**Product**
Package air compressor: an oil-lubricated piston compressor, 2.2 kW (3 HP), three-phase, with its motor and a small air receiver in one closed cabinet.

**Who needs it and why**
- Small workshops that run air tools on and off and have no compressor room.
- The machine stands on the shop floor, close to people at work.

**Output**
- At least 220 L/min of free air at 0.8 MPa.
- Keeps the line between 0.6 and 0.8 MPa by itself. The line's fittings are rated 1.0 MPa, which must never be exceeded.
- Air enters the line at 70 °C or less in a 30 °C room.

**Site**
- At most 900 wide, 700 deep and 1350 mm high, with everything that projects, valves open.
- At most 200 kg.
- Indoors, dusty. At most 75 dB(A) at 1 m.
- Supply: 200 V, 60 Hz, three phases and earth, fused at 16 A.
- Air line: G1/2 male end.
- Moved by fork truck: tines 125 x 50 mm, 400 mm between centres.

**Safety and daily care**
- No opening admits a 12 mm finger probe while it runs.
- Oil is checked daily by one person without tools. Anything lifted off for this weighs at most 10 kg, and taking it off stops the machine.
- Condensate is drained daily from outside.

**Making**
- 400 a year.
- Made by a small iron foundry with its own machine and sheet-metal shops.
- Dedicated press tools and die-casting dies do not pay at this number.

# The design

**What 220 L/min asks of the pump**

A small piston pump fills about 74% of its swept volume at this pressure, an estimate still to be tested. So 220 L/min needs 220 / 0.74 = 297 L/min swept. I aim higher, at 250 L/min delivered. Ideal compression of that flow to 0.8 MPa takes about 1.3 kW, which leaves 0.9 kW of the motor's 2.2 kW for friction, belt and valve losses.

The pressure parts are worked out at 0.9 MPa, where the safety valve lifts. On a 65 mm bore that is 3318 mm² x 0.9 = 3.0 kN per piston.

**Two slow cylinders instead of one, or a direct drive**

A single cylinder for the same volume would be about 82 x 58 mm. Its first-order shaking force can't be cancelled by a plain counterweight. Two cylinders of 65 x 46 mm at 90 degrees on one crankpin can be balanced that way, and they sweep 305 cm³ a turn.

Coupled straight to the motor, the pump would turn at 1720 rpm and its valves would strike 29 times a second. A V-belt from a 180 mm pulley to a 280 mm flywheel brings it to 1720 x 180 / 280 = 1106 rpm, or 18 strikes a second. The flow is then 0.305 x 1106 x 0.74 = 250 L/min. With centres 425 mm apart, the belt wraps the small pulley by 166 degrees.

**Pump above motor, on a frame that may rock**

Side by side, at the shortest usual belt centres of 0.7 x (180 + 280) = 322 mm, pump and motor take about 630 mm of width. That would fit the site, but the service opening would have to be as wide. Stacked, they stand behind a 504 mm door, and the cabinet is 1220 mm high.

Four angle posts carry the pump deck over a 5 mm foot plate on four rubber mounts. The motor sits on a cradle between nuts on four M12 jack screws. It rises 25 mm to lay the belt on and drops 40 mm to tension it. Because the frame rocks, the hot air leaves the pump through a braided PTFE hose.

**An overhung crank, so that the rods need no caps**

Both bearings sit in one bolted housing, and the crankpin's end is free. Closed-eyed rods slide over it, side by side. The farther rod pulls 30.5 mm from the web: 2986 N x 30.5 mm = 91 Nm, or 34 MPa in the 30 mm pin. The shaft carries more: in the middle of the main bearing, 63.5 mm from that rod, it is 190 Nm, or 72 MPa, again on 30 mm. The corners at web and bearing are drawn sharp, so their fillets and fatigue strength must be worked out before release. The bearings are a 6306 and a 6205, 74 mm apart.

The pistons are aluminium, 64.85 mm at the skirt, and stop 0.9 mm short of the valve seat. Dippers on the rods splash the oil, so no pump is needed.

**Valves made from flat plates**

Each head clamps two identical steel seats face to face, with two 0.4 mm spring-steel reeds between them. Each seat has a port for one reed and a 2.5 mm pocket that stops the other. A metal gasket as thick as the reeds fills the rest of the layer. Two pins through each reed also line up the seats.

**Getting heat out of a closed box**

The flywheel has blades, but they end at its rim, about 123 mm from the crank axis, and the first cylinder fin starts beyond that. They cool only crankcase and housing. A 180 mm exhaust fan therefore draws air past cylinders and motor.

The air enters by 166 slots, 50 x 6 mm, 485 cm² in all. At an estimated 2 m/s that is 5.8 m³/min, which carries off 2.5 kW for a rise of about 21 K. On its way to the fan the air passes through a finned aftercooler. At an estimated 15 W/K against an air stream of 5 W/K, it should bring the compressed air from 200 °C to below 60 °C.

Foam 10 mm thick lines the door, the right side and the lid against noise.

**A small receiver, knowingly**

A 24 L vessel, 300 mm across, would leave less than 200 mm of the deck's depth, and the electrical box, 210 mm long, could no longer stand there facing the door. I take 6 L: a 168 mm tube with 3 mm walls and dished ends. Its hoop stress at 0.9 MPa is 0.9 x 162 / 6 = 24 MPa. Even tripled beside a socket hole, that is 73 MPa against a yield of 235 MPa. The price is frequent starting, taken up in the check.

**Stopping when the door comes off**

Two slide latches hook 7.5 mm behind a top rail, and two tabs stand in slots in the base. Below each slide its travel would leave a gap of 22 x 12 mm, enough for the finger probe. A tail on the slide keeps it shut.

Pushing both slides down lets the door tip and lift away. Let go, 7 kg would fall on whoever stands there. A hook on the door's right flange therefore runs over a pin on the jamb and catches it when the door leans by 12 degrees. The door's weight then acts 107 mm in front of its foot and the hook 287 mm above it, so the pin holds 7 x 9.81 x 107 / 287 = 26 N. The jolt of a falling door is to be tested. Lifting the door by 20 mm frees the hook.

A sprung switch in the rail opens the coil circuit as the door tips, and the contactor drops. This switch is rated 6 A, too little to rely on the 16 A breaker. Coil circuit and fan therefore share a 4 A fuse, and if it blows, the motor stops too. The sight glass faces the door's opening. Drain and outlet valves stand outside at the rear.

**Making 400 a year without press tools**

- Crankcase, housing, cylinders, heads and wheels are sand cast in grey iron and machined. They need draft and 2 mm of stock on machined faces. The cylinder fins are 13 mm deep and taper, so the sand between them holds.
- The heads' screw ears are thicker than the walls that feed them, so each needs its own riser. A first casting should be cut open to check.
- The crankshaft is sand cast in ductile iron and ground. Rods and pistons are sand cast in aluminium, since 800 of each don't repay a die.
- Cabinet sheets are 1.5 mm DC01, the base 3 mm S235. They are laser cut, folded and powder coated. The two vented panels are punched, with one slot size for one tool. Before folding, all cut edges are broken by 0.2 to 0.5 mm with an abrasive brush, as sharp ones cut hands and shed their coat.
- Valve seats are laser cut, milled and ground flat. Reeds are laser cut and tumbled. Paper gaskets are cut with a steel-rule die.
- Receiver ends are spun, and the vessel is welded and water tested at 1.2 MPa.

**Bought parts**

Motor, belt, bearings, seal, rings, fan, aftercooler, hose, filters, valves, pressure switch, gauge, latches and electrical units are bought. The pressure switch opens at 0.8 MPa and closes at 0.6 MPa.

**Order of assembly**

1. Weld and coat base, frame and receiver.
2. Set the frame on its mounts, then fit the motor on its cradle.
3. Build the crank into its housing. Lower pistons and rods into the crankcase, pass the crankpin through the rods and screw the housing down.
4. Add cylinders, valve packs, heads and flywheel. Lift the pump onto the deck and lay on the belt.
5. Fit receiver and electrical box, then sides, front, rail and fan panel.
6. Join pipe and hose. Close with lid, rear panel, outside valves and door.

**Check against the brief**

- Flow, 220 L/min: 250 calculated; to be tested.
- Line at 0.6 to 0.8 MPa: missed at the lower end. The switch is set to these limits, but at 220 L/min a 6 L receiver loses about 0.06 MPa a second while the motor runs up. The switch must close higher, by the loss measured until air flows again. Limit of 1.0 MPa: the safety valve lifts at 0.9; its full-flow pressure is to be tested.
- Air at 70 °C or less: below 60 estimated; to be tested.
- Size: met. 810 wide, 1220 high, and 629 deep from gauge rim to open valve lever.
- Mass, 200 kg: met on a rated 155 kg; to be confirmed by weighing.
- Noise: to be tested. The vented panels are unlined.
- Dust: not yet shown. The pump breathes through paper filters, but the cabinet's slots have none, and the electrical box's cover is open around the breaker's handle and the starter's reset button. Both openings need seals, and how often fan and aftercooler want cleaning is to be tested.
- Supply: met while running; whether 16 A fuses hold at every start is to be tested. The motor draws 2200 / (1.73 x 200 x 0.8 x 0.85) = 9.4 A at typical efficiency and power factor.
- G1/2 line: met, by a female ball valve.
- Tines: met. The openings are 150 x 80 mm, 400 mm between centres.
- Finger probe: met. Slots and guard gaps are 6 mm, and tails shut the gaps below the latch slides. While a slide is held down, its hook stands behind the gap above it.
- Daily care: met. The door weighs about 7 kg, needs no tools and stops the motor. The drain is outside.
- 400 a year without press tools or die-casting dies: met. Paper and foam need only steel-rule dies.

Weak spots that I accept or leave open:

- At half demand the receiver gives and takes 12 L of free air in about 12 s, so the motor starts some 300 times an hour, too many for a standard motor. The pressure switch must instead open a valve that vents the pump while the motor runs on, which costs idling power and noise.
- After a stop by hand, door or power cut the pump is not unloaded. The air must be let off before a restart, which comes by itself with the door or the power if the start switch is left on. This valve must also open whenever the contactor drops, and start and stop buttons with a holding contact must replace the start switch.

Still to be worked out are the crankshaft's fillets and fatigue strength, the seals in the electrical box's cover, the venting valve's size, place and silencer, its wiring with the two buttons and, by test, the pressure at which the switch closes. The model that follows doesn't have these changes yet. None of them can wait until after release: each protects people or keeps up the air pressure you asked for.

design.py (build123d, millimetres) builds the pieces and their assembly, and ends with product, the parts list, where each made piece names the folder of its shop programs. Its other words: bodies: what moves as one, the first standing still; joins: how the copies of a body hold; joints: a tree, each at 0 in the pose drawn; after: joints that move first; holds_by: the pair that keeps a setting, or hand, or load; loops: pins that close a linkage; couples: gears, screws, belts and cables; cables: drawn only; order: each copy with the way it comes from, and how far; show: about six seconds of the product at work; comes_out: pulls right out; limbs: a latch, tab or flap that bends as part of its piece; yearly: how many are made in a year; spec: the ratings, loads, sizes and flows of such a product; turn: leaves its place by turning. Part 1 of 3:

FILE: design.py
"""Package air compressor: 2.2 kW, belt-driven V-twin pump, 6 L receiver, steel cabinet."""
from math import asin, cos, degrees, radians, sin, sqrt, tan

from build123d import *


CUT, KEEP = Mode.SUBTRACT, Mode.INTERSECT
UP, DOWN, LEFT, RIGHT, FRONT, BACK = (Vector(v) for v in ((0, 0, 1), (0, 0, -1), (-1, 0, 0), (1, 0, 0), (0, -1, 0), (0, 1, 0)))
FLIP = Rot(180, 0, 0)
BOTH = (1, -1)

# Threads: major diameter, pitch, tap drill. G is the pipe thread of ISO 228.
M4, M6, M8, M20 = (4, 0.7, 3.3), (6, 1, 5), (8, 1.25, 6.8), (20, 1.5, 18.5)
G14, G12, G34 = (13.157, 1.337, 11.8), (20.955, 1.814, 19.1), (26.441, 1.814, 24.5)
MALE = 12  # length of a G1/2 male end

# Cabinet
WIDTH, DEPTH, HEIGHT = 810, 500, 1220
BASE_H, LID_H, LID_R = 130, 50, 16
EAVES = HEIGHT - LID_H
PANEL_H, PANEL_Z = EAVES - BASE_H, (EAVES + BASE_H) / 2
SKIN, BASE_T, FLANGE, INSET = 1.5, 3, 25, 14  # sheets, flanges and their screw line
FORK_W, FORK_H, FORK_X, FORK_Z = 150, 80, 200, 60
DOOR_W, DOOR_D, GAP = 504, 18, 3
DOOR_H, DOOR_X, JAMB_X = PANEL_H - GAP, (DOOR_W - WIDTH) / 2, DOOR_W + GAP - WIDTH / 2
FRONT_W = WIDTH / 2 - 2 * SKIN - JAMB_X
LATCH_W, LATCH_H, LATCH_X, LATCH_Z, LATCH_THROW = 30, 78, 150, 1060, 12
PLATE_W, PLATE_H, PLATE_R, PLATE_Z = 160, 215, 18, 1010
GAUGE_D, GAUGE_AT, SWITCH_AT, METER_AT = 50, Pos(0, 47), Pos(-40, -62), Pos(5, -62)
SWITCH_W, SWITCH_H, BEZEL = 30, 15, 2
SWITCH_HOLE = (SWITCH_W - 2 * BEZEL + 0.4, SWITCH_H - 2 * BEZEL + 0.4)
TAB_W, TAB_D, RAIL_H, JAMB_D, CLINCH_D = 30, 17, 68, 50, 8.7
HOOK_PLAY, BUFFER = 1, (40, 15, 25)  # the foam buffer, squeezed to 18, holds the door against its hooks with 30 N
PLUNGER_THROW = 8  # of the door switch
SHROUD_W, SHROUD_H, SHROUD_D, SHROUD_EAR = 116, 84, 60, 22  # cover over the terminals of start switch and hour meter
VENT, VENT_PITCH = (50, 6), (58, 17)
REAR_VENTS, LEFT_VENTS = [((0, 290), (7, 14))], [((0, 310), (4, 8)), ((0, -330), (6, 6))]  # middle and count: the air enters at barrels, heads and motor
LINING = (400, 740, 10)
FAN_X, FAN_Z, FAN_W, FAN_D, FAN_BORE, FAN_PCD, GUARD_T = 260, 1040, 180, 65, 174, 216, 2  # exhaust fan
COOLER_FRAME, COOLER_D, HEADER_W, UNION_L, UNION_STOP = 15, 40, 26, 20, 4  # aftercooler in the fan's draught

# Pump: z runs along the crank toward the flywheel, from between the rods; y is up
BORE, THROW, ROD_L, VEE, STAGGER = 65, 23, 135, 45, 10
STOCK, DRAFT, GASKET = 2, 1.5, 0.5
CASE_HALF, CASE_Z, CASE_WALL, SUMP, FEET = 98, 60, 7, 100, 130
PAD, PAD_T, PAD_BORE, PAD_DEPTH, STUD_TAP, OPENING = 92, 20, 72, 24, 12, 120
FOOT_T, FOOT_X, FOOT_Z = 14, 114, 40
RIB_T, RIB_HOLES = 12, [Pos(s * 108, y) for s in BOTH for y in (-100, -50, 0)]  # side ribs, to hold the case by for machining
BOSS_Z, GLASS_AT, DRAIN_AT = -66, (45, -62), (0, -85)
HOUSING_R, HOUSING_T, HOUSING_END, HUB_D, SPIGOT_L = 72, 12, 147, 84, 6
FLANGE_Z = CASE_Z + GASKET
BREATHER_Y, BREATHER_Z, AIRWAY_Y, AIRWAY_D = 60, 91, 46, 5
INNER, INNER_Z, OUTER, OUTER_Z = (30, 72, 19), 44, (25, 52, 15), 120  # bearings 6306 C3 and 6205 C3
MAIN_SEAT, END_SEAT, LEAD_IN = (INNER[1] - 0.01) / 2, OUTER[1] / 2, 0.4  # radii of the seats: K7, pressed, and H7, pushed in
SEAL_D, SEAL_W, CAVITY_D = 24, 7, 46  # seal of DIN 3760, on a track that the bearing passes without touching
PIN_D, PIN_END, WEB, WEIGHT_R = 30, -22, (20.5, 41), 56
NOSE_D, NOSE, TAPER, NOSE_TAP = 22, (152, 190), 1 / 10, 20  # the flywheel's cone, measured at its middle
CRANK_KEY = (6, 6, 28, 3.5)  # key of DIN 6885: width, height, length, depth in the shaft
ROD_W, BIG_EYE, SMALL_EYE, DIPPER, DIPPER_ANGLE = 19.5, 44, 26, 58, 30
PISTON_D, LAND_D, CROWN, SKIRT, GROOVE_D = 64.85, 64.6, 32, 26, 58
GROOVES = [(25, 2), (19, 2), (11.5, 4)]  # lower flank, width
WRIST_D, WRIST_L, WRIST_BORE, CLIP_Y, CLIP_D = 15, 54, 8, 27.2, 15.7  # grooves of DIN 472
BARREL_H, BARREL_R, SQUARE, BOLT_R, LUG_T, CYLINDER_SPIGOT = 98, 39, 92, 50, 10, 4
FIN_R, FINS = 52, range(37, 74, 12)
SEAT_R, SEAT_T, REED_T, REED_Y, REED_ROOT, REED_TIP, LIFT = 44, 5.8, 0.4, 15, -22, 20.5, 2.5
POCKET = (-2 * REED_ROOT, 20, 4.5)
DOWEL_D, DOWEL_L, DOWELS = 3, 6, [Pos(REED_ROOT - 6.5, s * 5.5) for s in BOTH]  # two pins hold each reed's root and line up the seats
FOIL = REED_T  # the hot gaskets are of metal, as thick as the reeds
HEAD_H, CHAMBER_R, CHAMBER_H, PORT_Y, PORT_Z = 33, 36, 28, 50, 16
LOWER_Z = PAD + GASKET + BARREL_H + FOIL
REED_Z = LOWER_Z + SEAT_T
HEAD_Z = REED_Z + FOIL + SEAT_T + FOIL
SPOUT_L = 120  # leads the oil drain out past deck and motor

# Drive and frame
FLYWHEEL_D, PULLEY_D, CENTRES, BLADES = 280, 180, 425, 6  # datum diameters; grooves of ISO 4183, section A
DATUM_W, GROOVE_TOP, GROOVE_ROOT, FLANK = 11, 3, -9.5, 19
RIM, HUB, WHEEL_HUB_D, WHEEL_PARTING, SET_SCREW_Z = 12, (-28, 12), 56, 10, -20
BELT_Z = NOSE[0] - HUB[0]
SHAFT_D, SHAFT_L, SHAFT_H, MOTOR_KEY, MOTOR_FEET = 28, 60, 100, (8, 7, 50, 4), (160, 140, 63)  # IEC frame 100L
PUMP_X, PUMP_Y, PUMP_Z, FRAME_Y = -155, 10, 800, 30
PLATE_T, FRAME_W, FRAME_D, POST_X, ANGLE, ANGLE_T = 5, 390, 230, 150, 40, 4
CRADLE_W, CRADLE_D, CRADLE_H = 290, 250, 35
JACK_X, JACK_Y, JACK_L, JACK_HOLE = 112, 105, 160, 13.5  # the cradle stands between nuts on four screws: 25 up to lay the belt on, 40 down to tension it
MOUNT_H, MOUNT_STUD, MOUNT_X, MOUNT_Y = 30, 23, 172, 140
POST_Z, CRADLE_Z = BASE_H + MOUNT_H + PLATE_T, PUMP_Z - CENTRES - SHAFT_H
POST_L = PUMP_Z - FEET - PLATE_T - POST_Z

# Receiver (6 L; steady demand wants a larger tank in the line), pipes and electrical box
TANK_X, TANK_Y, TANK_Z, TANK_D, TANK_T, SHELL_L = 250, 110, 272, 168, 3, 230
DOME_H, DOME_FLAT, KNUCKLE, DOME_SKIRT = 48, 20, 20, 12
SOCKET_D, SOCKET_H, SOCKET_SPIGOT, SOCKET_SPIGOT_L, SOCKET_BORE, SOCKET_Z = 32, 24, 20, TANK_T, 12, 185
LEG_T, LEG_W, LEG_H, LEG_FOOT, LEG_ANGLES = 4, 40, 230, 45, range(40, 360, 120)
PIPE_D, PIPE_WALL, PIPE_R, ELBOW, PIPE_STOP, PIPE_Y = 12, 1, 30, 20, 14, 30
HOSE_R, HOSE_Z = 75, 720
VALVE_Y, VALVE_L = 290, 56
BOX_W, BOX_H, BOX_D, BOX_X, BOX_Y = 210, 320, 80, 245, -90
BREAKER_AT, STARTER_AT, STRIP_AT, FUSE_AT, WAY_PITCH = Pos(-45, 85, SKIN), Pos(-45, -62, SKIN), Pos(35, 0, SKIN), Pos(65, -20, SKIN), 12
BREAKER_H, STARTER_H, FUSE_H, UNIT_D, RESET_AT = 85, 125, 80, 76, Pos(0, -40)
BREAKER_HOLES, STARTER_HOLES, STRIP_HOLES, FUSE_HOLES = ([(0, s * y) for s in BOTH] for y in (53, 73, 80, 50))


def at(point, way, across=None):
    """A place whose z points along way."""
    return Plane(point, x_dir=across, z_dir=way).location


# Where the panels stand: z points from each one's outside toward its flanges
BASE = Pos(0, 0, BASE_H) * FLIP
LID = Pos(0, 0, HEIGHT) * FLIP
RIGHT_SIDE = at((WIDTH / 2, 0, PANEL_Z), LEFT, FRONT)
LEFT_SIDE = at((-WIDTH / 2, DOOR_D / 2, PANEL_Z), RIGHT, BACK)
FAN_PANEL = at((JAMB_X + FRONT_W / 2, DEPTH / 2, PANEL_Z), FRONT, RIGHT)  # it stays on, with fan, cooler, valves and supply
EDGE_X = WIDTH / 2 - INSET
REAR_SPAN = EDGE_X + JAMB_X + INSET
REAR = at((REAR_SPAN / 2 - EDGE_X, DEPTH / 2 + SKIN, PANEL_Z), FRONT, RIGHT)  # it comes off alone, for the belt
FRONT_PANEL = at((JAMB_X + FRONT_W / 2, -DEPTH / 2, PANEL_Z), BACK, LEFT)
DOOR = at((DOOR_X, -DEPTH / 2, BASE_H + DOOR_H / 2), BACK, LEFT)
RAIL_L, STILE_Y = JAMB_X + WIDTH / 2 - GAP, DOOR_D - DEPTH / 2
RAIL = at((JAMB_X - RAIL_L / 2, STILE_Y + SKIN, EAVES - 4 - RAIL_H / 2), BACK, LEFT)
PLATE = at((JAMB_X + FRONT_W / 2, -DEPTH / 2 - SKIN, PLATE_Z), FRONT, RIGHT)
LATCHES = [at((DOOR_X + s * LATCH_X, -DEPTH / 2, LATCH_Z), FRONT, RIGHT) for s in BOTH]
BOX = at((BOX_X, BOX_Y, BASE_H + BOX_H / 2), LEFT, FRONT)  # just behind the jamb; breaker and reset stand through its cover
FAN = at((FAN_X, DEPTH / 2 - SKIN, FAN_Z), FRONT, RIGHT)
COOLER, HEADER_X = FAN * Pos(0, 0, FAN_D), (FAN_W + HEADER_W) / 2
UNIONS = [at((-HEADER_X, -FAN_W / 2, COOLER_FRAME + COOLER_D / 2), (0, -1, 0)), Pos(HEADER_X, 15 - FAN_W / 2, COOLER_FRAME + COOLER_D)]  # inlet, outlet
SHROUD = PLATE * Pos(0, SWITCH_AT.position.Y, -2 * SKIN - SHROUD_D)
DOOR_SWITCH = RAIL * Pos(-80, 0) * FLIP

# Where the machine stands; the crankpin is at the top
PUMP = at((PUMP_X, PUMP_Y, PUMP_Z), BACK, LEFT)
FLYWHEEL, PULLEY = PUMP * Pos(0, 0, BELT_Z), PUMP * Pos(0, -CENTRES, BELT_Z)
MOTOR = PULLEY * Pos(0, 0, HUB[0])
FRAME = Pos(PUMP_X, FRAME_Y)
CRADLE, DECK = (FRAME * Pos(0, 0, z) * FLIP for z in (CRADLE_Z, PUMP_Z - FEET))
PADS = [Pos(0, 0, s * STAGGER) * Rot(0, 0, s * VEE) * Rot(-90, 0, 0) for s in BOTH]
BANKS = [PUMP * pad for pad in PADS]
LEAN = degrees(asin(THROW * sin(radians(VEE)) / ROD_L))
WRIST_Z = THROW * cos(radians(VEE)) + ROD_L * cos(radians(LEAN))
RODS = [PUMP * Pos(0, THROW, s * STAGGER) * Rot(0, 0, s * (VEE + LEAN)) * Rot(0, 90 - 90 * s, 0) for s in BOTH]
PISTONS = [bank * Pos(0, 0, WRIST_Z) for bank in BANKS]
BOLTS = [Rot(0, 0, a) * Pos(BOLT_R, 0) for a in range(45, 360, 90)]
HOUSING_BOLTS = [Rot(0, 0, a) * Pos(HOUSING_R, 0) for a in range(0, 360, 90)]
PORTS = [at((0, s * PORT_Y, PORT_Z), (0, s, 0)) for s in BOTH]  # inlet, outlet
FILLER, BREATHER = at((0, CASE_HALF - 1, 0), (0, 1, 0)), at((0, BREATHER_Y, BREATHER_Z), (0, 1, 0))
GLASS, OIL_PLUG = (Pos(*xy, BOSS_Z) * FLIP for xy in (GLASS_AT, DRAIN_AT))
TEE, HEAD_ELBOW = (at((bank * Pos(0, 0, HEAD_Z) * PORTS[1]).position, BACK, UP) for bank in BANKS)
TANK = Pos(TANK_X, TANK_Y, TANK_Z)
TANK_ENDS = [TANK * Pos(0, 0, -DOME_H), TANK * Pos(0, 0, SHELL_L + DOME_H) * FLIP]
SHELL_PORTS = [at(way * TANK_D / 2 + UP * SOCKET_Z, way, across) for way, across in ((LEFT, FRONT), (BACK, UP))]
SOCKETS = [TANK * port for port in SHELL_PORTS] + [at(end.position, way, BACK) for end, way in zip(TANK_ENDS, (DOWN, UP))]
INLET, OUTLET, SUMP_PORT, TOP_PORT = (socket * Pos(0, 0, SOCKET_H) for socket in SOCKETS)
LEGS = [Pos(TANK_X, TANK_Y, BASE_H) * Rot(0, 0, a + 90) * Pos((LEG_FOOT - LEG_T) / 2, -(TANK_D + LEG_W) / 2) for a in LEG_ANGLES]
DRAIN = at((SUMP_PORT * Pos(2 * ELBOW - 10, 0, ELBOW)).position, BACK, UP)
VALVES = [at((port.position.X, VALVE_Y, port.position.Z), BACK, UP) for port in (OUTLET, DRAIN)]
SAFETY = TOP_PORT * Pos(-20, 0, ELBOW) * Rot(0, -90, 0)

# Seats of screws, studs and glands; z points to the head
SEAM_ZS, RAIL_ZS = (230, 650, 1070), (1112, 1148)
SIDE_SEATS = [at((s * EDGE_X, y, BASE_H + SKIN), UP) for s in BOTH for y in (-170, 0, 170)]
BACK_SEATS, FRONT_SEATS = ([at((x, s * (DEPTH / 2 - INSET), BASE_H + SKIN), UP) for x in (160, 340)] for s in BOTH)
BOX_SEATS = [at((BOX_X - x, BOX_Y + y, BASE_H + SKIN), UP) for y in (-88, 88) for x in (20, 60)]
LEG_HOLE = Pos(5, 0, LEG_T)
LEG_SEATS = [leg * LEG_HOLE for leg in LEGS]
CORNER_SEATS = [at((EDGE_X, DEPTH / 2, z), BACK) for z in SEAM_ZS]
REAR_SEATS = [at((x, DEPTH / 2 + SKIN, z), BACK) for x in (-EDGE_X, REAR_SPAN - EDGE_X) for z in SEAM_ZS]
LID_SEATS = [at((s * EDGE_X, y, EAVES - SKIN), DOWN) for s in BOTH for y in (-150, 150)]
STILE_SEATS = [at((-EDGE_X, STILE_Y, z), FRONT) for z in RAIL_ZS]
JAMB_SEATS = [at((JAMB_X - SKIN, STILE_Y + 18, z), LEFT) for z in RAIL_ZS]
COVER_SEATS = [BOX * Pos(s * (BOX_W / 2 - INSET), y, BOX_D + SKIN) for s in BOTH for y in (-120, 120)]
BASE_SEATS, SKIN_SEATS = SIDE_SEATS + FRONT_SEATS + BACK_SEATS + BOX_SEATS + LEG_SEATS, CORNER_SEATS + REAR_SEATS + LID_SEATS + STILE_SEATS + JAMB_SEATS + COVER_SEATS
PANEL_SEATS = BASE_SEATS + SKIN_SEATS
CLINCHED = [seat * Pos(0, 0, -2 * SKIN) * FLIP for seat in SKIN_SEATS] + [at((seat.position.X, seat.position.Y, BASE_H - BASE_T), DOWN) for seat in BASE_SEATS]
FRONT_STUDS = [at((EDGE_X, -DEPTH / 2, z), BACK) for z in SEAM_ZS]
DOOR_PIN = at((JAMB_X, STILE_Y + 17, 433), LEFT)  # the door's hook catches it
PLATE_STUDS = [PLATE * Pos(x, y) * FLIP for y in (92, -32, -92) for x in (-70, 70)]  # the lower four also hold the control cover
BOX_STUDS = [BOX * unit * Pos(*xy, -SKIN) for unit, holes in ((BREAKER_AT, BREAKER_HOLES), (STARTER_AT, STARTER_HOLES), (STRIP_AT, STRIP_HOLES), (FUSE_AT, FUSE_HOLES)) for xy in holes]
EARTH_STUDS = [BOX * Pos(70, -120), PLATE * Pos(40, -62) * FLIP, FAN * Pos(20, -120, -SKIN)]
FAN_BOLTS = [Rot(0, 0, a) * Pos(FAN_PCD / 2, 0) for a in range(45, 360, 90)]
FAN_SEATS = [FAN * bolt for bolt in FAN_BOLTS]
GAUGE_STUDS = [Pos(0, s * 16) for s in BOTH]
BOX_GLANDS = [at((BOX_X - BOX_D / 2, BOX_Y + 34 * (2.5 - k), BASE_H + BOX_H), UP) for k in range(6)]
SHROUD_GLAND, SUPPLY_GLAND = SHROUD * at((0, -SHROUD_H / 2, 22), (0, -1, 0), RIGHT), at((195, DEPTH / 2, 320), BACK)
GLANDS = [*BOX_GLANDS, SHROUD_GLAND, SUPPLY_GLAND]
MOUNTS = [FRAME * Pos(s * MOUNT_X, y, BASE_H) for s in BOTH for y in (-MOUNT_Y, MOUNT_Y)]
POSTS = [FRAME * Pos(x * POST_X, y * FRAME_D / 2, POST_Z) * Rot(0, 0, a) for x, y, a in ((1, -1, 0), (-1, -1, 90), (-1, 1, 180), (1, 1, 270))]
JACKS = [FRAME * Pos(x * JACK_X, y * JACK_Y) for y in BOTH for x in BOTH]
PUMP_HOLES = [at((s * FOOT_X, FOOT_T - FEET, z), (0, 1, 0)) for s in BOTH for z in (-FOOT_Z, FOOT_Z)]
MOTOR_HOLES = [at((s * MOTOR_FEET[0] / 2, FOOT_T - SHAFT_H, -MOTOR_FEET[2] - z), (0, 1, 0)) for s in BOTH for z in (0, MOTOR_FEET[1])]
PUMP_SEATS, MOTOR_SEATS = [PUMP * hole for hole in PUMP_HOLES], [MOTOR * hole for hole in MOTOR_HOLES]

# Centre lines of the pipes, and of the hose from the rocking pump to the cooler
CROSS_ENDS = [(fitting * Pos(PIPE_STOP, 0, ELBOW)).position for fitting in (HEAD_ELBOW, TEE)]
CROSS_ROUTE = [CROSS_ENDS[0], CROSS_ENDS[0] + UP * 80, CROSS_ENDS[1] + UP * 80, CROSS_ENDS[1]]
COOLER_IN, COOLER_OUT = ((COOLER * union * Pos(0, 0, UNION_STOP)).position for union in UNIONS)
LEAVES, ARRIVES = (TEE * Pos(-PIPE_STOP, 0, ELBOW)).position, (INLET * Pos(PIPE_STOP, 0, ELBOW)).position
HOSE_ROUTE = [LEAVES, *[Vector(end.X, end.Y, HOSE_Z) for end in (LEAVES, COOLER_IN)], COOLER_IN]
DELIVERY_ROUTE = [COOLER_OUT, *[Vector(end.X, PIPE_Y, end.Z) for end in (COOLER_OUT, ARRIVES)], ARRIVES]


# ---------------------------------------------------------------- features that many pieces share
def barrel(d, z0, z1, mode=Mode.ADD):
    with Locations((0, 0, (z0 + z1) / 2)):
        Cylinder(d / 2, z1 - z0, mode=mode)


def block(x, y, z0, z1, mode=Mode.ADD):
    with Locations((0, 0, (z0 + z1) / 2)):
        Box(x, y, z1 - z0, mode=mode)


def hexagon(flats, z0, z1):
    with BuildSketch(Plane.XY.offset(z0)) as outline:
        RegularPolygon(flats / 2, 6, major_radius=False)
    add(Solid.extrude(outline.sketch.face(), UP * (z1 - z0)))


def revolved(points, mode=Mode.ADD):
    """A half section of (radius, z), turned about z; a third number rounds that corner."""
    with BuildSketch(Plane.XZ) as half:
        Polygon(*[point[:2] for point in points], align=None)
        for r, z, radius in (point for point in points if len(point) == 3):
            fillet(half.vertices().sort_by_distance((r, z, 0))[0], radius)
    add(Solid.revolve(half.sketch.face(), 360, Axis.Z), mode=mode)


def tapped(thread, depth):
    """A thread that goes down from z = 0, and its tap drill two pitches deeper."""
    barrel(thread[0], -depth, 5, CUT)
    barrel(thread[2], -depth - 2 * thread[1], 0, CUT)


def pierce(place, seats, d):
    """Holes at these seats, through the piece that stands at place."""
    with Locations([place.inverse() * seat for seat in seats]):
        barrel(d, -FOOT_T - PLATE_T - 1, PLATE_T, CUT)


def ring(inside, outside, width, gap=0):
    with BuildPart() as part:
        barrel(outside, 0, width)
        barrel(inside, 0, width, CUT)
        if gap:
            with Locations((outside / 2, 0)):
                block(outside, gap, 0, width, CUT)
    return part.part


def eared(radius, bolts, ear=11, hole=9):
    """A round flange with an ear at each bolt."""
    with BuildSketch() as outline:
        Circle(radius)
        with Locations(bolts):
            Circle(ear)
        fillet(outline.vertices().filter_by(lambda v: abs(Vector(v).length - radius) < 0.01 and abs(v.Y) > 0.01), 5)
        if hole:
            with Locations(bolts):
                Circle(hole / 2, mode=CUT)
    return outline.sketch

def flange(length, height, t, radius, lip=0, mitre=False):
    """A folded edge along x: the bend starts at y = 0 and rises to +z; a lip turns in at the top."""
    out, tall = radius + t, height if lip else 2 * height
    with BuildPart() as part:
        with BuildSketch(Plane.YZ):
            with Locations((out - 50, tall / 2)):
                RectangleRounded(100, tall, out)
                RectangleRounded(100 - 2 * t, tall - 2 * t, radius, mode=CUT)
            with Locations((out, 0)):
                Rectangle(lip or out, height, align=(Align.MAX, Align.MIN), mode=KEEP)
        extrude(amount=length / 2, both=True)
        if mitre:
            with BuildSketch(Plane.XZ):
                with Locations([(s * length / 2, height) for s in BOTH]):
                    RegularPolygon(height - out, 4)
            extrude(amount=-out, mode=CUT)
    return part.part

def tray(length, width, heights, t=SKIN, lip=0, mitre=False, radius=None):
    """A sheet with flanges at +x, +y, -x and -y; those at x may have lips, those at y mitres or a larger radius."""
    radii = (t, radius or t) * 2
    x1, y1, x0, y0 = (size / 2 - (r + t) * bool(h) for size, r, h in zip((length, width) * 2, radii, heights))
    x, y = (x1 - x0) / 2, (y1 - y0) / 2
    with BuildPart() as part:
        with Locations((x, y)):
            block(x0 + x1, y0 + y1, 0, t)
        for k, middle in enumerate(((x1, y), (x, y1), (-x0, y), (x, -y0))):
            if heights[k]:
                edge = flange(x0 + x1, heights[k], t, radii[k], mitre=mitre) if k % 2 else flange(y0 + y1, heights[k], t, t, lip)
                add(edge.moved(Location(middle, 90 * k - 90)))
    return part.part


def vents(fields):
    with BuildSketch() as slots:
        for middle, count in fields:
            with Locations(middle), GridLocations(*VENT_PITCH, *count):
                SlotOverall(*VENT)
    extrude(slots.sketch, SKIN, mode=CUT)


# ---------------------------------------------------------------- cabinet
def make_base():  # its corners are welded shut; the beads are left out
    with BuildPart() as part:
        add(tray(WIDTH, DEPTH, [BASE_H] * 4, BASE_T, lip=FLANGE))
        with Locations([(0, s * (DEPTH - BASE_T) / 2) for s in BOTH]):
            block(WIDTH, BASE_T, 2 * BASE_T, BASE_H)
        with Locations([(s * (WIDTH - BASE_T) / 2, 0) for s in BOTH]):
            block(BASE_T, DEPTH - 2 * BASE_T - 1, 2 * BASE_T, BASE_H - 2 * BASE_T)
        with BuildSketch(Plane.XZ):
            with Locations([(s * FORK_X, BASE_H - FORK_Z) for s in BOTH]):
                RectangleRounded(FORK_W, FORK_H, BASE_T)
        extrude(amount=DEPTH, both=True, mode=CUT)
        with Locations([(DOOR_X + s * LATCH_X, DEPTH / 2 - TAB_D - 3) for s in BOTH]):  # slots for the door's tabs
            block(TAB_W + 2, 6, 0, BASE_T, CUT)
        pierce(BASE, MOUNTS, 9)
        pierce(BASE, BASE_SEATS, CLINCH_D)
    return part.part


def make_fork_channel():
    height = BASE_H - FORK_Z + FORK_H / 2
    with BuildPart() as part:
        add(tray(FORK_W + 4 * BASE_T, DEPTH - 2 * BASE_T - 1, (height, 0, height, 0), BASE_T))
        chamfer(part.edges().filter_by(Axis.X).group_by(Axis.Z)[-1], 2 * BASE_T)
    return part.part


def make_right_side():
    with BuildPart() as part:
        add(tray(DEPTH - 2 * SKIN, PANEL_H, [FLANGE] * 4, mitre=True))
        pierce(RIGHT_SIDE, SIDE_SEATS + LID_SEATS + FRONT_STUDS, 7)
        pierce(RIGHT_SIDE, CORNER_SEATS, CLINCH_D)
    return part.part


def make_left_side():
    with BuildPart() as part:
        add(tray(DEPTH - DOOR_D, PANEL_H, [FLANGE] * 4, mitre=True))
        pierce(LEFT_SIDE, SIDE_SEATS + LID_SEATS + STILE_SEATS, 7)
        pierce(LEFT_SIDE, REAR_SEATS, CLINCH_D)
        vents(LEFT_VENTS)
    return part.part


def make_rear_panel():
    with BuildPart() as part:
        add(tray(REAR_SPAN - 2 * (INSET + GAP), PANEL_H - 2 * GAP, (0, FLANGE, 0, FLANGE)))
        block(REAR_SPAN + 2 * (INSET - GAP), PANEL_H - 2 * GAP - 4 * SKIN, 0, SKIN)  # its margins lap the left side and the fan panel
        pierce(REAR, REAR_SEATS, 7)
        vents(REAR_VENTS)
    return part.part


def make_fan_panel():
    with BuildPart() as part:
        add(tray(FRONT_W, PANEL_H, (0, FLANGE, FLANGE, FLANGE), mitre=True))
        pierce(FAN_PANEL, CORNER_SEATS + BACK_SEATS, 7)
        pierce(FAN_PANEL, REAR_SEATS, CLINCH_D)
        pierce(FAN_PANEL, [SUPPLY_GLAND], 20.5)
        pierce(FAN_PANEL, [valve * Pos(0, 0, DEPTH / 2 - VALVE_Y) for valve in VALVES], 26)
        pierce(FAN_PANEL, [FAN], FAN_BORE)
        pierce(FAN_PANEL, FAN_SEATS, 4.5)
    return part.part


def make_front_panel():
    with BuildPart() as part:
        add(tray(FRONT_W, PANEL_H, (JAMB_D, FLANGE, 0, FLANGE), mitre=True))
        with BuildSketch():  # windows behind the control plate
            for unit, size in ((GAUGE_AT, (70, 70)), (SWITCH_AT, (SHROUD_W - 4, 40))):
                with Locations((0, PLATE_Z - PANEL_Z + unit.position.Y)):
                    RectangleRounded(*size, 8)
        extrude(amount=SKIN, mode=CUT)
        pierce(FRONT_PANEL, FRONT_SEATS, 7)
        pierce(FRONT_PANEL, PLATE_STUDS, 4.5)
        pierce(FRONT_PANEL, JAMB_SEATS, CLINCH_D)
    return part.part


def make_top_rail():
    with BuildPart() as part:
        add(tray(RAIL_L, RAIL_H, (0, FLANGE, 30, 0)))
        pierce(RAIL, JAMB_SEATS, 7)
        pierce(RAIL, STILE_SEATS, CLINCH_D)
        with Locations(RAIL.inverse() * DOOR_SWITCH):
            block(*SWITCH_HOLE, -SKIN, 0, CUT)
    return part.part


def make_lid():
    with BuildPart() as part:
        add(tray(WIDTH, DEPTH, [LID_H] * 4, lip=FLANGE, radius=LID_R))
        with BuildSketch(*[Plane.YZ.offset(s * (WIDTH - SKIN) / 2) for s in BOTH]):  # the side skirts close the round ends
            RectangleRounded(DEPTH, 2 * LID_H, LID_R + SKIN, align=(Align.CENTER, Align.MIN))
            with Locations((0, LID_H / 2)):
                Rectangle(DEPTH, LID_H - 4 * SKIN, mode=KEEP)
        extrude(amount=SKIN / 2, both=True)
        pierce(LID, LID_SEATS, CLINCH_D)
    return part.part


def make_door():
    with BuildPart() as part:
        add(tray(DOOR_W, DOOR_H, (DOOR_D, DOOR_D, DOOR_D, TAB_D)))
        with Locations([at((s * LATCH_X, SKIN - DOOR_H / 2, TAB_D), (0, -1, 0), RIGHT) for s in BOTH]):  # tabs
            add(flange(TAB_W, 12, SKIN, SKIN))
        with Locations([DOOR.inverse() * latch for latch in LATCHES]):
            block(LATCH_W - 2 * BEZEL + 0.4, LATCH_H - 2 * BEZEL + 1, -SKIN, 0, CUT)
        pin = (DOOR.inverse() * DOOR_PIN).position
        with BuildSketch(Plane.YZ.offset((SKIN - DOOR_W) / 2)) as hook:  # runs over the jamb's pin, catches it as the door leans by 12 degrees, and lifts off it
            Polygon(*[(pin.Y + y, pin.Z + z) for y, z in ((5, -25), (25, -25), (25, 86), (-30, 86), (-30, 66), (5, 66))], align=None)
            fillet(hook.vertices(), 5)
        extrude(amount=SKIN / 2, both=True)
    return part.part


def make_control_plate():
    with BuildPart() as part:
        with BuildSketch():
            RectangleRounded(PLATE_W, PLATE_H, PLATE_R)
            with Locations(GAUGE_AT):
                Circle(GAUGE_D / 2 + 0.25, mode=CUT)
            with Locations(SWITCH_AT, METER_AT):
                Rectangle(*SWITCH_HOLE, mode=CUT)
        extrude(amount=-SKIN)
    return part.part


def make_control_cover():
    with BuildPart() as part:
        add(tray(SHROUD_W, SHROUD_H, (SHROUD_D - 2 * SKIN, SHROUD_D - 0.5) * 2))
        with Locations([at((s * (SHROUD_W / 2 - SKIN), 0, SHROUD_D - 2 * SKIN), (s, 0, 0), (0, s, 0)) for s in BOTH]):
            add(flange(SHROUD_H - 4 * SKIN, SHROUD_EAR, SKIN, SKIN))
        pierce(SHROUD, PLATE_STUDS, 4.5)
        pierce(SHROUD, [SHROUD_GLAND], 20.5)
    return part.part


def make_lining():
    with BuildPart() as part:
        with BuildSketch():
            RectangleRounded(*LINING[:2], 10)
        extrude(amount=LINING[2])
    return part.part


def make_electrical_box():  # its corners are welded shut; the beads are left out
    with BuildPart() as part:
        add(tray(BOX_W, BOX_H, [BOX_D] * 4, lip=FLANGE))
        pierce(BOX, BOX_SEATS, 7)
        pierce(BOX, COVER_SEATS, CLINCH_D)
        pierce(BOX, BOX_GLANDS, 20.5)
    return part.part


def make_box_cover():
    with BuildPart() as part:
        with BuildSketch():
            RectangleRounded(BOX_W, BOX_H - 1, 3)
            with Locations(BREAKER_AT * Pos(0, 0, -SKIN)):
                RectangleRounded(44, 30, 2, mode=CUT)
            with Locations(STARTER_AT * RESET_AT * Pos(0, 0, -SKIN)):
                Circle(7, mode=CUT)
        extrude(amount=SKIN)
        pierce(BOX * Pos(0, 0, BOX_D), COVER_SEATS, 7)
    return part.part


# ---------------------------------------------------------------- frame
def make_frame_foot():
    with BuildPart() as part:
        with BuildSketch():
            RectangleRounded(FRAME_W + 10, 2 * MOUNT_Y + 50, 8)
            RectangleRounded(2 * JACK_X - 30, 2 * JACK_Y - 30, 20, mode=CUT)
        extrude(amount=PLATE_T)
        pierce(FRAME * Pos(0, 0, BASE_H), MOUNTS, 9)
        pierce(FRAME, JACKS, JACK_HOLE)
    return part.part


def make_frame_post():
    with BuildPart() as part:
        with BuildSketch():
            Rectangle(ANGLE, ANGLE, align=Align.MIN)
            with Locations((ANGLE_T, ANGLE_T)):
                Rectangle(ANGLE, ANGLE, align=Align.MIN, mode=CUT)
        extrude(amount=POST_L)
    return part.part


def make_pump_deck():
    with BuildPart() as part:
        add(tray(FRAME_W + 10, FRAME_D + 4 * PLATE_T + 4, (0, 35, 0, 35), PLATE_T))
        pierce(DECK, PUMP_SEATS, 11)
    return part.part


def make_motor_cradle():
    with BuildPart() as part:
        add(tray(CRADLE_W, CRADLE_D, (CRADLE_H, 0, CRADLE_H, 0), PLATE_T))
        pierce(CRADLE, MOTOR_SEATS, 11)
        pierce(CRADLE, [jack * Pos(0, 0, CRADLE_Z) for jack in JACKS], JACK_HOLE)
    return part.part


# ---------------------------------------------------------------- pump: each casting, then what is machined
def case_outline(half, top, pad, bottom, radius):
    """The crankcase's section, with a sloping flat for each cylinder."""
    reach = pad / cos(radians(VEE))
    right = [(half, -bottom), (half, reach - half), (reach - top, top)]
    with BuildSketch() as outline:
        Polygon(*right, *[(-x, y) for x, y in right[::-1]], align=None)
        fillet(outline.vertices().group_by(Axis.Y)[0], radius)
        fillet(outline.vertices().filter_by(lambda v: v.Y > 0), 6)
    return outline.sketch


def crankcase_casting():
    with BuildPart() as part:
        with BuildSketch() as outline:
            add(case_outline(CASE_HALF, CASE_HALF + STOCK, PAD + STOCK + 1.5, SUMP, 35))
            with BuildSketch(mode=Mode.PRIVATE) as foot:
                sole, top = -FEET - STOCK - 1.5, FOOT_T + STOCK + 1 - FEET
                Polygon((56, -90), (66, sole), (FOOT_X + 17, sole), (FOOT_X + 17, top), (80, top), (75, -90), align=None)
            add([foot.sketch, foot.sketch.mirror(Plane.YZ)])
        extrude(outline.sketch, CASE_Z + STOCK, taper=DRAFT)
        extrude(outline.sketch, -CASE_Z, taper=DRAFT)
        with BuildSketch() as ribs:
            with Locations([(s * CASE_HALF, -55) for s in BOTH]):
                RectangleRounded(40, 132, 6)
        extrude(ribs.sketch, RIB_T / 2, both=True, taper=DRAFT)
        with BuildSketch(Plane.XY.offset(-CASE_Z)) as bosses:
            for xy, radius in ((GLASS_AT, 21), (DRAIN_AT, 12)):
                with Locations(xy):
                    Circle(radius)
        extrude(bosses.sketch, BOSS_Z - STOCK + CASE_Z, taper=10)
    return part.part


def crankcase_core():
    with BuildPart() as part:
        with BuildSketch(Plane.XY.offset(CASE_WALL - CASE_Z)):
            add(case_outline(CASE_HALF - CASE_WALL - 1, CASE_HALF - PAD_T, PAD - PAD_T, SUMP - CASE_WALL - 1, 27))
        extrude(amount=2 * CASE_Z - CASE_WALL - 20)
        fillet(part.edges().filter_by(Plane.XY), 4)
        barrel(OPENING - 2 * STOCK, 0, CASE_Z + STOCK)
    return part.part


def make_crankcase():
    with BuildPart() as part:
        add(crankcase_casting())
        add(crankcase_core(), mode=CUT)
        block(300, 2 * FEET, BOSS_Z, CASE_Z, KEEP)
        barrel(OPENING, 0, CASE_Z, CUT)
        with Locations([Pos(0, 0, CASE_Z) * bolt for bolt in HOUSING_BOLTS]):
            tapped(M8, 13)
        with Locations([pad * Pos(0, 0, PAD) for pad in PADS]):
            block(150, 200, 0, 20, CUT)
            barrel(PAD_BORE, -PAD_DEPTH, 0, CUT)
            with Locations(BOLTS):  # blind, so that no oil passes the gasket
                tapped(M8, STUD_TAP)
        with Locations(PUMP_HOLES):
            barrel(11, -FOOT_T, 0, CUT)
            barrel(24, 0, 10, CUT)
        with Locations(RIB_HOLES):
            barrel(6.5, -RIB_T / 2, RIB_T / 2, CUT)
        with Locations(FILLER):
            barrel(34, 0, 10, CUT)
            tapped(G12, 18)
        for place, thread in ((GLASS, G34), (OIL_PLUG, G14)):
            with Locations(place):
                tapped(thread, 17)
    return part.part


def housing_casting():
    parting = FLANGE_Z - STOCK
    with BuildPart() as part:
        extrude(Pos(0, 0, parting) * eared(HOUSING_R, HOUSING_BOLTS, 13, 0), HOUSING_T + 2 * STOCK, taper=DRAFT)
        hub, spigot, step = HUB_D / 2 + STOCK, OPENING / 2 + STOCK, FLANGE_Z - SPIGOT_L - STOCK
        revolved([(0, INNER_Z - STOCK), (hub, INNER_Z - STOCK), (hub + 0.5, step, 3), (spigot, step), (spigot + 0.5, parting),
                  (hub + 6, FLANGE_Z + HOUSING_T + STOCK), (hub - 8, FLANGE_Z + HOUSING_T + STOCK, 6), (hub - 10, HOUSING_END + STOCK), (0, HOUSING_END + STOCK)])
        with BuildSketch(Plane.XY.offset(FLANGE_Z + HOUSING_T)):  # rib for the breather
            RectangleRounded(24, BREATHER_Y + STOCK, 2, align=(Align.CENTER, Align.MIN))
        extrude(amount=BREATHER_Z + 12 - FLANGE_Z - HOUSING_T, taper=DRAFT)
    return part.part


def make_bearing_housing():
    with BuildPart() as part:
        add(housing_casting())
        step, spigot = FLANGE_Z - SPIGOT_L, OPENING / 2 - 0.05
        revolved([(MAIN_SEAT + LEAD_IN, INNER_Z), (HUB_D / 2, INNER_Z), (HUB_D / 2, step), (spigot, step), (spigot, FLANGE_Z), (100, FLANGE_Z), (100, HOUSING_END),
                  (END_SEAT + LEAD_IN, HOUSING_END), (END_SEAT, HOUSING_END - 1), (END_SEAT, OUTER_Z), (CAVITY_D / 2, OUTER_Z),
                  (CAVITY_D / 2, INNER_Z + INNER[2]), (MAIN_SEAT, INNER_Z + INNER[2]), (MAIN_SEAT, INNER_Z + 1)], KEEP)
        with Locations(HOUSING_BOLTS):
            barrel(9, FLANGE_Z, HOUSING_END, CUT)
            barrel(18, FLANGE_Z + HOUSING_T, HOUSING_END, CUT)
        with Locations(BREATHER):  # its hole goes on to feed oil between the bearings
            barrel(20, 0, 5, CUT)
            tapped(G14, 11)
            barrel(G14[2], -BREATHER_Y, 0, CUT)
        with Locations((0, AIRWAY_Y)):
            barrel(AIRWAY_D, step, BREATHER_Z, CUT)
    return part.part


def nose_d(z):
    return NOSE_D - TAPER * (z - sum(NOSE) / 2)


def crank_end(grind=0):
    """The end bearing's journal, the seal's track and the flywheel's cone, which also leads the seal's lip on."""
    journal, track_z = OUTER[0] + 0.01, HOUSING_END - SEAL_W
    steps = [(journal, OUTER_Z), (journal, track_z - 2), (SEAL_D, track_z), (SEAL_D, sum(NOSE) / 2 - (SEAL_D - NOSE_D) / TAPER), (nose_d(NOSE[1] - 1), NOSE[1] - 1 - grind)]
    return [(d / 2 + grind, z) for d, z in steps]


def crank_profile(grind=0):
    """The turned shaft, from the web out."""
    big, shoulder = (INNER[0] + 0.01) / 2 + grind, INNER[0] / 2 - 0.5
    return [(19, WEB[1]), (19, INNER_Z), (big, INNER_Z), (big, INNER_Z + INNER[2] + 1 - 4 * grind), (shoulder, INNER_Z + INNER[2] + 3), (shoulder, OUTER_Z),
            *crank_end(grind), (nose_d(NOSE[1]) / 2 - 1, NOSE[1])]

def crankshaft_casting():
    with BuildPart() as part:
        with BuildSketch(Plane.XY.offset(WEB[1] + STOCK)) as web:
            Circle(WEIGHT_R + STOCK + 0.5)
            Rectangle(200, 100, align=(Align.CENTER, Align.MAX), mode=KEEP)
            with Locations((0, THROW / 2)):
                SlotCenterToCenter(THROW, 46, rotation=90)
            fillet(web.vertices().filter_by(lambda v: abs(v.Y) < 0.01), 8)
        extrude(amount=WEB[0] - WEB[1] - 2 * STOCK, taper=DRAFT)
        revolved([(0, WEB[1]), (21.5, WEB[1] + STOCK), (21, INNER_Z + STOCK), (18, INNER_Z + 5), (14.8, NOSE[1] + STOCK), (0, NOSE[1] + STOCK)])
        with Locations((0, THROW, (PIN_END + WEB[0]) / 2 - STOCK)):
            Cone(PIN_D / 2 + STOCK, PIN_D / 2 + STOCK + 1, WEB[0] - PIN_END)
    return part.part


def keyway(key, d):
    """A key's seat on the +x side of a shaft, about z = 0."""
    with BuildSketch(Plane.YZ.offset(d / 2 - key[3])) as slot:
        SlotOverall(key[2], key[0], rotation=90)
    return Solid.extrude(slot.sketch.face(), RIGHT * key[1])

def make_crankshaft():
    with BuildPart() as part:
        add(crankshaft_casting())
        revolved([(0, WEB[0]), (WEIGHT_R, WEB[0]), (WEIGHT_R, WEB[1]), *crank_profile(), (0, NOSE[1])], KEEP)
        with Locations((0, THROW)):
            pin = PIN_D / 2 - 0.02
            revolved([(0, PIN_END), (pin - 1, PIN_END), (pin, PIN_END + 1), (pin, WEB[0]), (0, WEB[0])])
        with Locations((0, 0, OUTER_Z + OUTER[2])):  # groove of DIN 471
            add(ring(23.9, 30, 1.3), mode=CUT)
        with Locations((0, 0, sum(NOSE) / 2)):
            add(keyway(CRANK_KEY, NOSE_D), mode=CUT)
        with Locations((0, 0, NOSE[1])):
            tapped(M8, NOSE_TAP)
    return part.part


def rod_casting():
    with BuildPart() as part:
        with BuildSketch() as eyes:
            Circle(BIG_EYE / 2)
            with Locations((0, ROD_L)):
                Circle(SMALL_EYE / 2)
        with BuildSketch() as shank:
            Trapezoid(24, ROD_L, 88, align=(Align.CENTER, Align.MIN))
        with BuildSketch() as dipper:
            Trapezoid(14, DIPPER, 86, align=(Align.CENTER, Align.MIN), rotation=180 - DIPPER_ANGLE)
        for outline, half in ((eyes, ROD_W / 2 + STOCK), (shank, 6), (dipper, 2.5)):
            extrude(outline.sketch, half, both=True, taper=2 * DRAFT)
    return part.part


def make_connecting_rod():
    with BuildPart() as part:
        add(rod_casting())
        block(400, 400, -ROD_W / 2, ROD_W / 2, KEEP)
        for y, d in ((0, PIN_D), (ROD_L, WRIST_D)):
            with Locations((0, y)):
                Hole(d / 2)
                with Locations(Rot(0, 90, 0)):  # splash hole
                    barrel(4, 0, BIG_EYE, CUT)
    return part.part


def piston_core():
    with BuildPart() as part:
        with BuildSketch(Plane.XY.offset(-SKIRT - STOCK)):
            Circle(26)
        extrude(amount=SKIRT + STOCK + CROWN - 8, taper=DRAFT)
        with BuildSketch(Plane.XY.offset(CROWN - 8)):  # pin bosses, which hold the rod between them
            with Locations([(0, s * (ROD_W / 2 + 15.5)) for s in BOTH]):
                RectangleRounded(25, 30, 3)
        extrude(amount=-CROWN - 5, taper=DRAFT, mode=CUT)
    return part.part


def make_piston():
    with BuildPart() as part:
        barrel(PISTON_D, -SKIRT, GROOVES[2][0])
        barrel(LAND_D, 0, CROWN)  # the ring lands run hottest
        ends = part.edges().filter_by(GeomType.CIRCLE).sort_by(Axis.Z)
        chamfer([ends[0], ends[-1]], 0.5)
        add(piston_core(), mode=CUT)
        for z, width in GROOVES:
            with Locations((0, 0, z)):
                add(ring(GROOVE_D, BORE, width + 0.05), mode=CUT)
        with Locations([Rot(s * 90, 0, 0) for s in BOTH]):
            barrel(WRIST_D, 0, BORE, CUT)
            barrel(CLIP_D, CLIP_Y, CLIP_Y + 1.1, CUT)
        with Locations(Pos(0, 0, GROOVES[2][0] + 2) * Rot(0, 90, 0)):  # oil return
            barrel(3, -BORE, BORE, CUT)
    return part.part


def make_piston_pin():
    with BuildPart() as part:
        barrel(WRIST_D - 0.03, -WRIST_L / 2, WRIST_L / 2)
        chamfer(part.edges().filter_by(GeomType.CIRCLE), 0.5)
        Hole(WRIST_BORE / 2)
    return part.part


def cylinder_casting():
    """Its corners lie on x and y, so that it parts at y = 0."""
    low, spigot = -CYLINDER_SPIGOT - STOCK, PAD_BORE / 2 + STOCK
    fins = [p for z in FINS for p in ((BARREL_R, z - 3.2, 2.5), (FIN_R, z - 1.6, 1), (FIN_R, z + 1.6, 1), (BARREL_R, z + 3.2, 2.5))]
    with BuildPart() as part:
        with BuildSketch(Plane.XZ):
            for z0, z1 in ((-STOCK - 1.5, LUG_T + STOCK + 1.5), (BARREL_H - 15, BARREL_H + STOCK + 1.5)):
                with Locations((0, (z0 + z1) / 2)):
                    Rectangle(2 * SQUARE, z1 - z0)
        extrude(amount=BOLT_R + 12, both=True, taper=DRAFT)
        with BuildSketch(Plane.XY.offset(low)):
            RectangleRounded(SQUARE, SQUARE, 10, rotation=45)
        extrude(amount=2 * BARREL_H, mode=KEEP)
        revolved([(0, low - 4), (spigot, low), (spigot, 0), (BARREL_R, LUG_T), *fins, (BARREL_R, BARREL_H), (0, BARREL_H)])
    return part.part


def make_cylinder():
    with BuildPart() as part:
        add(cylinder_casting())
        bore, spigot = BORE / 2, PAD_BORE / 2 - 0.05
        revolved([(bore + 1, -CYLINDER_SPIGOT), (spigot, -CYLINDER_SPIGOT), (spigot, 0), (70, 0), (70, LUG_T), (BARREL_R + 1.5, LUG_T), (BARREL_R + 1.5, 20),
                  (70, 20), (70, BARREL_H), (bore, BARREL_H), (bore, -1)], KEEP)
        with PolarLocations(BOLT_R, 4):
            barrel(9, 0, LUG_T, CUT)
            barrel(M8[0], BARREL_H - 16, BARREL_H, CUT)
    return part.part


def valve_seat_blank(t):
    with BuildPart() as part:
        with BuildSketch():
            add(eared(SEAT_R, BOLTS))
            with Locations((3.5, -REED_Y)):
                SlotOverall(28, 8, mode=CUT)
            with Locations((1, REED_Y)):
                RectangleRounded(22, POCKET[1] - 1, 3, mode=CUT)
        extrude(amount=t)
    return part.part


def make_valve_seat():
    """Two lie face to face: each one's slot is shut by a reed that lifts into the other's pocket."""
    with BuildPart() as part:
        add(valve_seat_blank(SEAT_T))
        with BuildSketch(Plane.XY.offset(SEAT_T)):
            with Locations((0, REED_Y)):
                RectangleRounded(*POCKET)
        extrude(amount=-LIFT, mode=CUT)
        with Locations([(0, s * REED_Y, SEAT_T) for s in BOTH]), Locations(DOWELS):
            barrel(DOWEL_D + 0.1, -DOWEL_L / 2, 0, CUT)
    return part.part


def reed_outline(play=0):
    with BuildSketch() as outline:
        with Locations(((REED_ROOT - 10 + REED_TIP) / 2, 0)):
            SlotOverall(REED_TIP - REED_ROOT + 10, 13 + 2 * play)
        with Locations((REED_ROOT - 6.5, 0)):
            RectangleRounded(7 + 2 * play, 18 + 2 * play, 1)
    return outline.sketch


def make_reed():
    with BuildPart() as part:
        extrude(reed_outline(), REED_T)
        with Locations(DOWELS):
            Hole(DOWEL_D / 2 + 0.1)
    return part.part


def chambers():
    with BuildSketch() as outline:
        Circle(CHAMBER_R)
        Rectangle(2 * SEAT_R, 8, mode=CUT)
        fillet(outline.vertices().filter_by(lambda v: abs(v.Y) > 1), 4)
    return outline.sketch


def gasket(t, outline, *windows):
    with BuildPart() as part:
        with BuildSketch():
            add(outline)
            add(windows, mode=CUT)
        extrude(amount=t)
    return part.part


def make_housing_gasket():
    return gasket(GASKET, eared(HOUSING_R - 1, HOUSING_BOLTS), Circle(OPENING / 2 + 0.5))


def make_base_gasket():
    return gasket(GASKET, RectangleRounded(SQUARE, SQUARE, 10), Circle(PAD_BORE / 2 + 0.5), *[bolt * Circle(4.5) for bolt in BOLTS])


def make_lower_gasket():
    return gasket(FOIL, eared(SEAT_R, BOLTS), Circle(BORE / 2 + 0.5))


def make_middle_gasket():
    return gasket(FOIL, eared(SEAT_R, BOLTS), *[Pos(0, s * REED_Y) * window for s in BOTH for window in (reed_outline(0.2), RectangleRounded(*POCKET))])


def make_head_gasket():
    return gasket(FOIL, eared(SEAT_R, BOLTS), chambers())


def head_casting():
    with BuildPart() as part:
        with BuildSketch(Plane.XY.offset(-STOCK)):
            add(eared(SEAT_R + 1, BOLTS, 12, 0))
            RectangleRounded(36, 2 * (PORT_Y + STOCK + 0.5), 2)
        extrude(amount=HEAD_H + 2 * STOCK, taper=DRAFT)
        with BuildSketch(Plane.XY.offset(HEAD_H + STOCK)):
            with GridLocations(11.5, 0, 5, 1):
                SlotOverall(66, 5, rotation=90)
        extrude(amount=12, taper=2)
    return part.part


def head_core():
    with BuildPart() as part:
        extrude(Pos(0, 0, -STOCK) * chambers(), CHAMBER_H + STOCK, taper=2)
        fillet(part.edges().group_by(Axis.Z)[-1], 2.5)
    return part.part


def make_cylinder_head():
    with BuildPart() as part:
        add(head_casting())
        add(head_core(), mode=CUT)
        block(200, 2 * PORT_Y, 0, 60, KEEP)
        with Locations(BOLTS):
            barrel(9, 0, HEAD_H, CUT)
            barrel(18, HEAD_H, 60, CUT)
        with Locations(PORTS):
            tapped(G12, 20)
    return part.part


# ---------------------------------------------------------------- belt drive
def vee(radius, top, root):
    """The section of a belt or its groove, from top to root about the datum radius."""
    side = [(radius + h, DATUM_W / 2 + h * tan(radians(FLANK))) for h in (top, root)]
    return side + [(r, -z) for r, z in side[::-1]]


def wheel_casting(d, blades):
    out, inside, hub, part_z = d / 2 + GROOVE_TOP + STOCK, d / 2 - 17, WHEEL_HUB_D / 2, WHEEL_PARTING
    with BuildPart() as part:
        revolved([(0, HUB[0] - STOCK), (hub, HUB[0] - STOCK), (hub + 1, part_z), (hub + 0.5, HUB[1] + STOCK), (0, HUB[1] + STOCK)])
        revolved([(inside + 1, -RIM - STOCK), (out, -RIM - STOCK), (out + 0.6, part_z), (out, RIM + STOCK), (inside + 0.5, RIM + STOCK), (inside, part_z)])
        if blades:  # their sloping faces blow the rear grille's air over housing and crankcase
            with BuildSketch(*[Plane.YZ.rotated((0, 0, a)) for a in range(0, 360, 360 // blades)]):
                Polygon((-14, part_z), (-13.8, part_z - 4), (3, -part_z), (7.3, -part_z), (8, part_z), align=None)
            extrude(amount=inside + 3)
        else:
            revolved([(hub, part_z - 16), (hub + 1, part_z - 8, 5), (inside, part_z - 8, 5), (inside + 1, part_z - 16), (inside + 1, part_z), (hub, part_z)])
    return part.part


def keyway_reach(key, bores):
    return sum(bores) / 4 + key[1] - key[3] + 0.3


def wheel(d, blades, bores, key):
    with BuildPart() as part:
        add(wheel_casting(d, blades))
        out, hub = d / 2 + GROOVE_TOP, WHEEL_HUB_D / 2 - 2
        revolved([(bores[0] / 2, HUB[0]), (hub, HUB[0]), (hub, -RIM), (out, -RIM), (out, RIM), (bores[1] / 2, RIM)], KEEP)
        revolved(vee(d / 2, GROOVE_TOP + 1, GROOVE_ROOT), CUT)
        reach = keyway_reach(key, bores)
        with Locations((reach / 2, 0)):
            block(reach, key[0], *HUB, CUT)
    return part.part


def make_flywheel():
    return wheel(FLYWHEEL_D, BLADES, [nose_d(BELT_Z + z) for z in HUB], CRANK_KEY)


def make_motor_pulley():
    with BuildPart() as part:
        add(wheel(PULLEY_D, 0, [SHAFT_D] * 2, MOTOR_KEY))
        with Locations(at((0, 0, SET_SCREW_Z), RIGHT)):
            barrel(M8[0], 0, WHEEL_HUB_D, CUT)
    return part.part


# ---------------------------------------------------------------- receiver and pipes
def make_tank_shell():
    with BuildPart() as part:
        add(ring(TANK_D - 2 * TANK_T, TANK_D, SHELL_L))
        with Locations(SHELL_PORTS):
            Hole(SOCKET_SPIGOT / 2 + 0.25, 10)
    return part.part


def dome_line():
    """The inside of a dished end: a flat for the socket, the crown, the knuckle and a straight skirt."""
    inside, slope = TANK_D / 2 - TANK_T, radians(27)
    knuckle = (inside - KNUCKLE * (1 - sin(slope)), DOME_H - DOME_SKIRT - KNUCKLE * cos(slope))
    with BuildLine() as line:
        Line((0, TANK_T), (DOME_FLAT, TANK_T))
        TangentArc((DOME_FLAT, TANK_T), knuckle, tangent=(1, 0))
        RadiusArc(knuckle, (inside, DOME_H - DOME_SKIRT), -KNUCKLE)
        Line((inside, DOME_H - DOME_SKIRT), (inside, DOME_H))
    return line.wire()


def make_tank_end():
    with BuildPart() as part:
        with BuildSketch(Plane.XZ):
            make_face(dome_line().offset_2d(TANK_T, side=Side.RIGHT).edges())
        revolve(axis=Axis.Z)
        Hole(SOCKET_SPIGOT / 2 + 0.25)
    return part.part


def make_tank_socket():
    with BuildPart() as part:
        barrel(SOCKET_D, 0, SOCKET_H)
        barrel(SOCKET_SPIGOT, -SOCKET_SPIGOT_L, 0)
        Hole(SOCKET_BORE / 2)
        with Locations((0, 0, SOCKET_H)):
            tapped(G12, 15)
    return part.part


def make_tank_leg():
    """It stands edge-on to the shell, for a fillet weld on each face; a notch clears the girth seam."""
    with BuildPart() as part:
        add(tray(LEG_FOOT, LEG_W, (0, 0, LEG_H, 0), LEG_T))
        with Locations(LEG_HOLE):
            Hole(3.5)
        with Locations(at((0, LEG_W / 2, TANK_Z - BASE_H), RIGHT)):
            Hole(DOME_SKIRT)
    return part.part


def pipe(route, radius=PIPE_R):
    with BuildPart() as part:
        with BuildLine() as line:
            FilletPolyline(*[point - route[0] for point in route], radius=radius)
        with BuildSketch(Plane((0, 0, 0), z_dir=route[1] - route[0])):
            Circle(PIPE_D / 2)
            Circle(PIPE_D / 2 - PIPE_WALL, mode=CUT)
        sweep(path=line.wire())
    return part.part


def make_cross_pipe():  # without cooling fins, as the aftercooler does their work
    return pipe(CROSS_ROUTE)
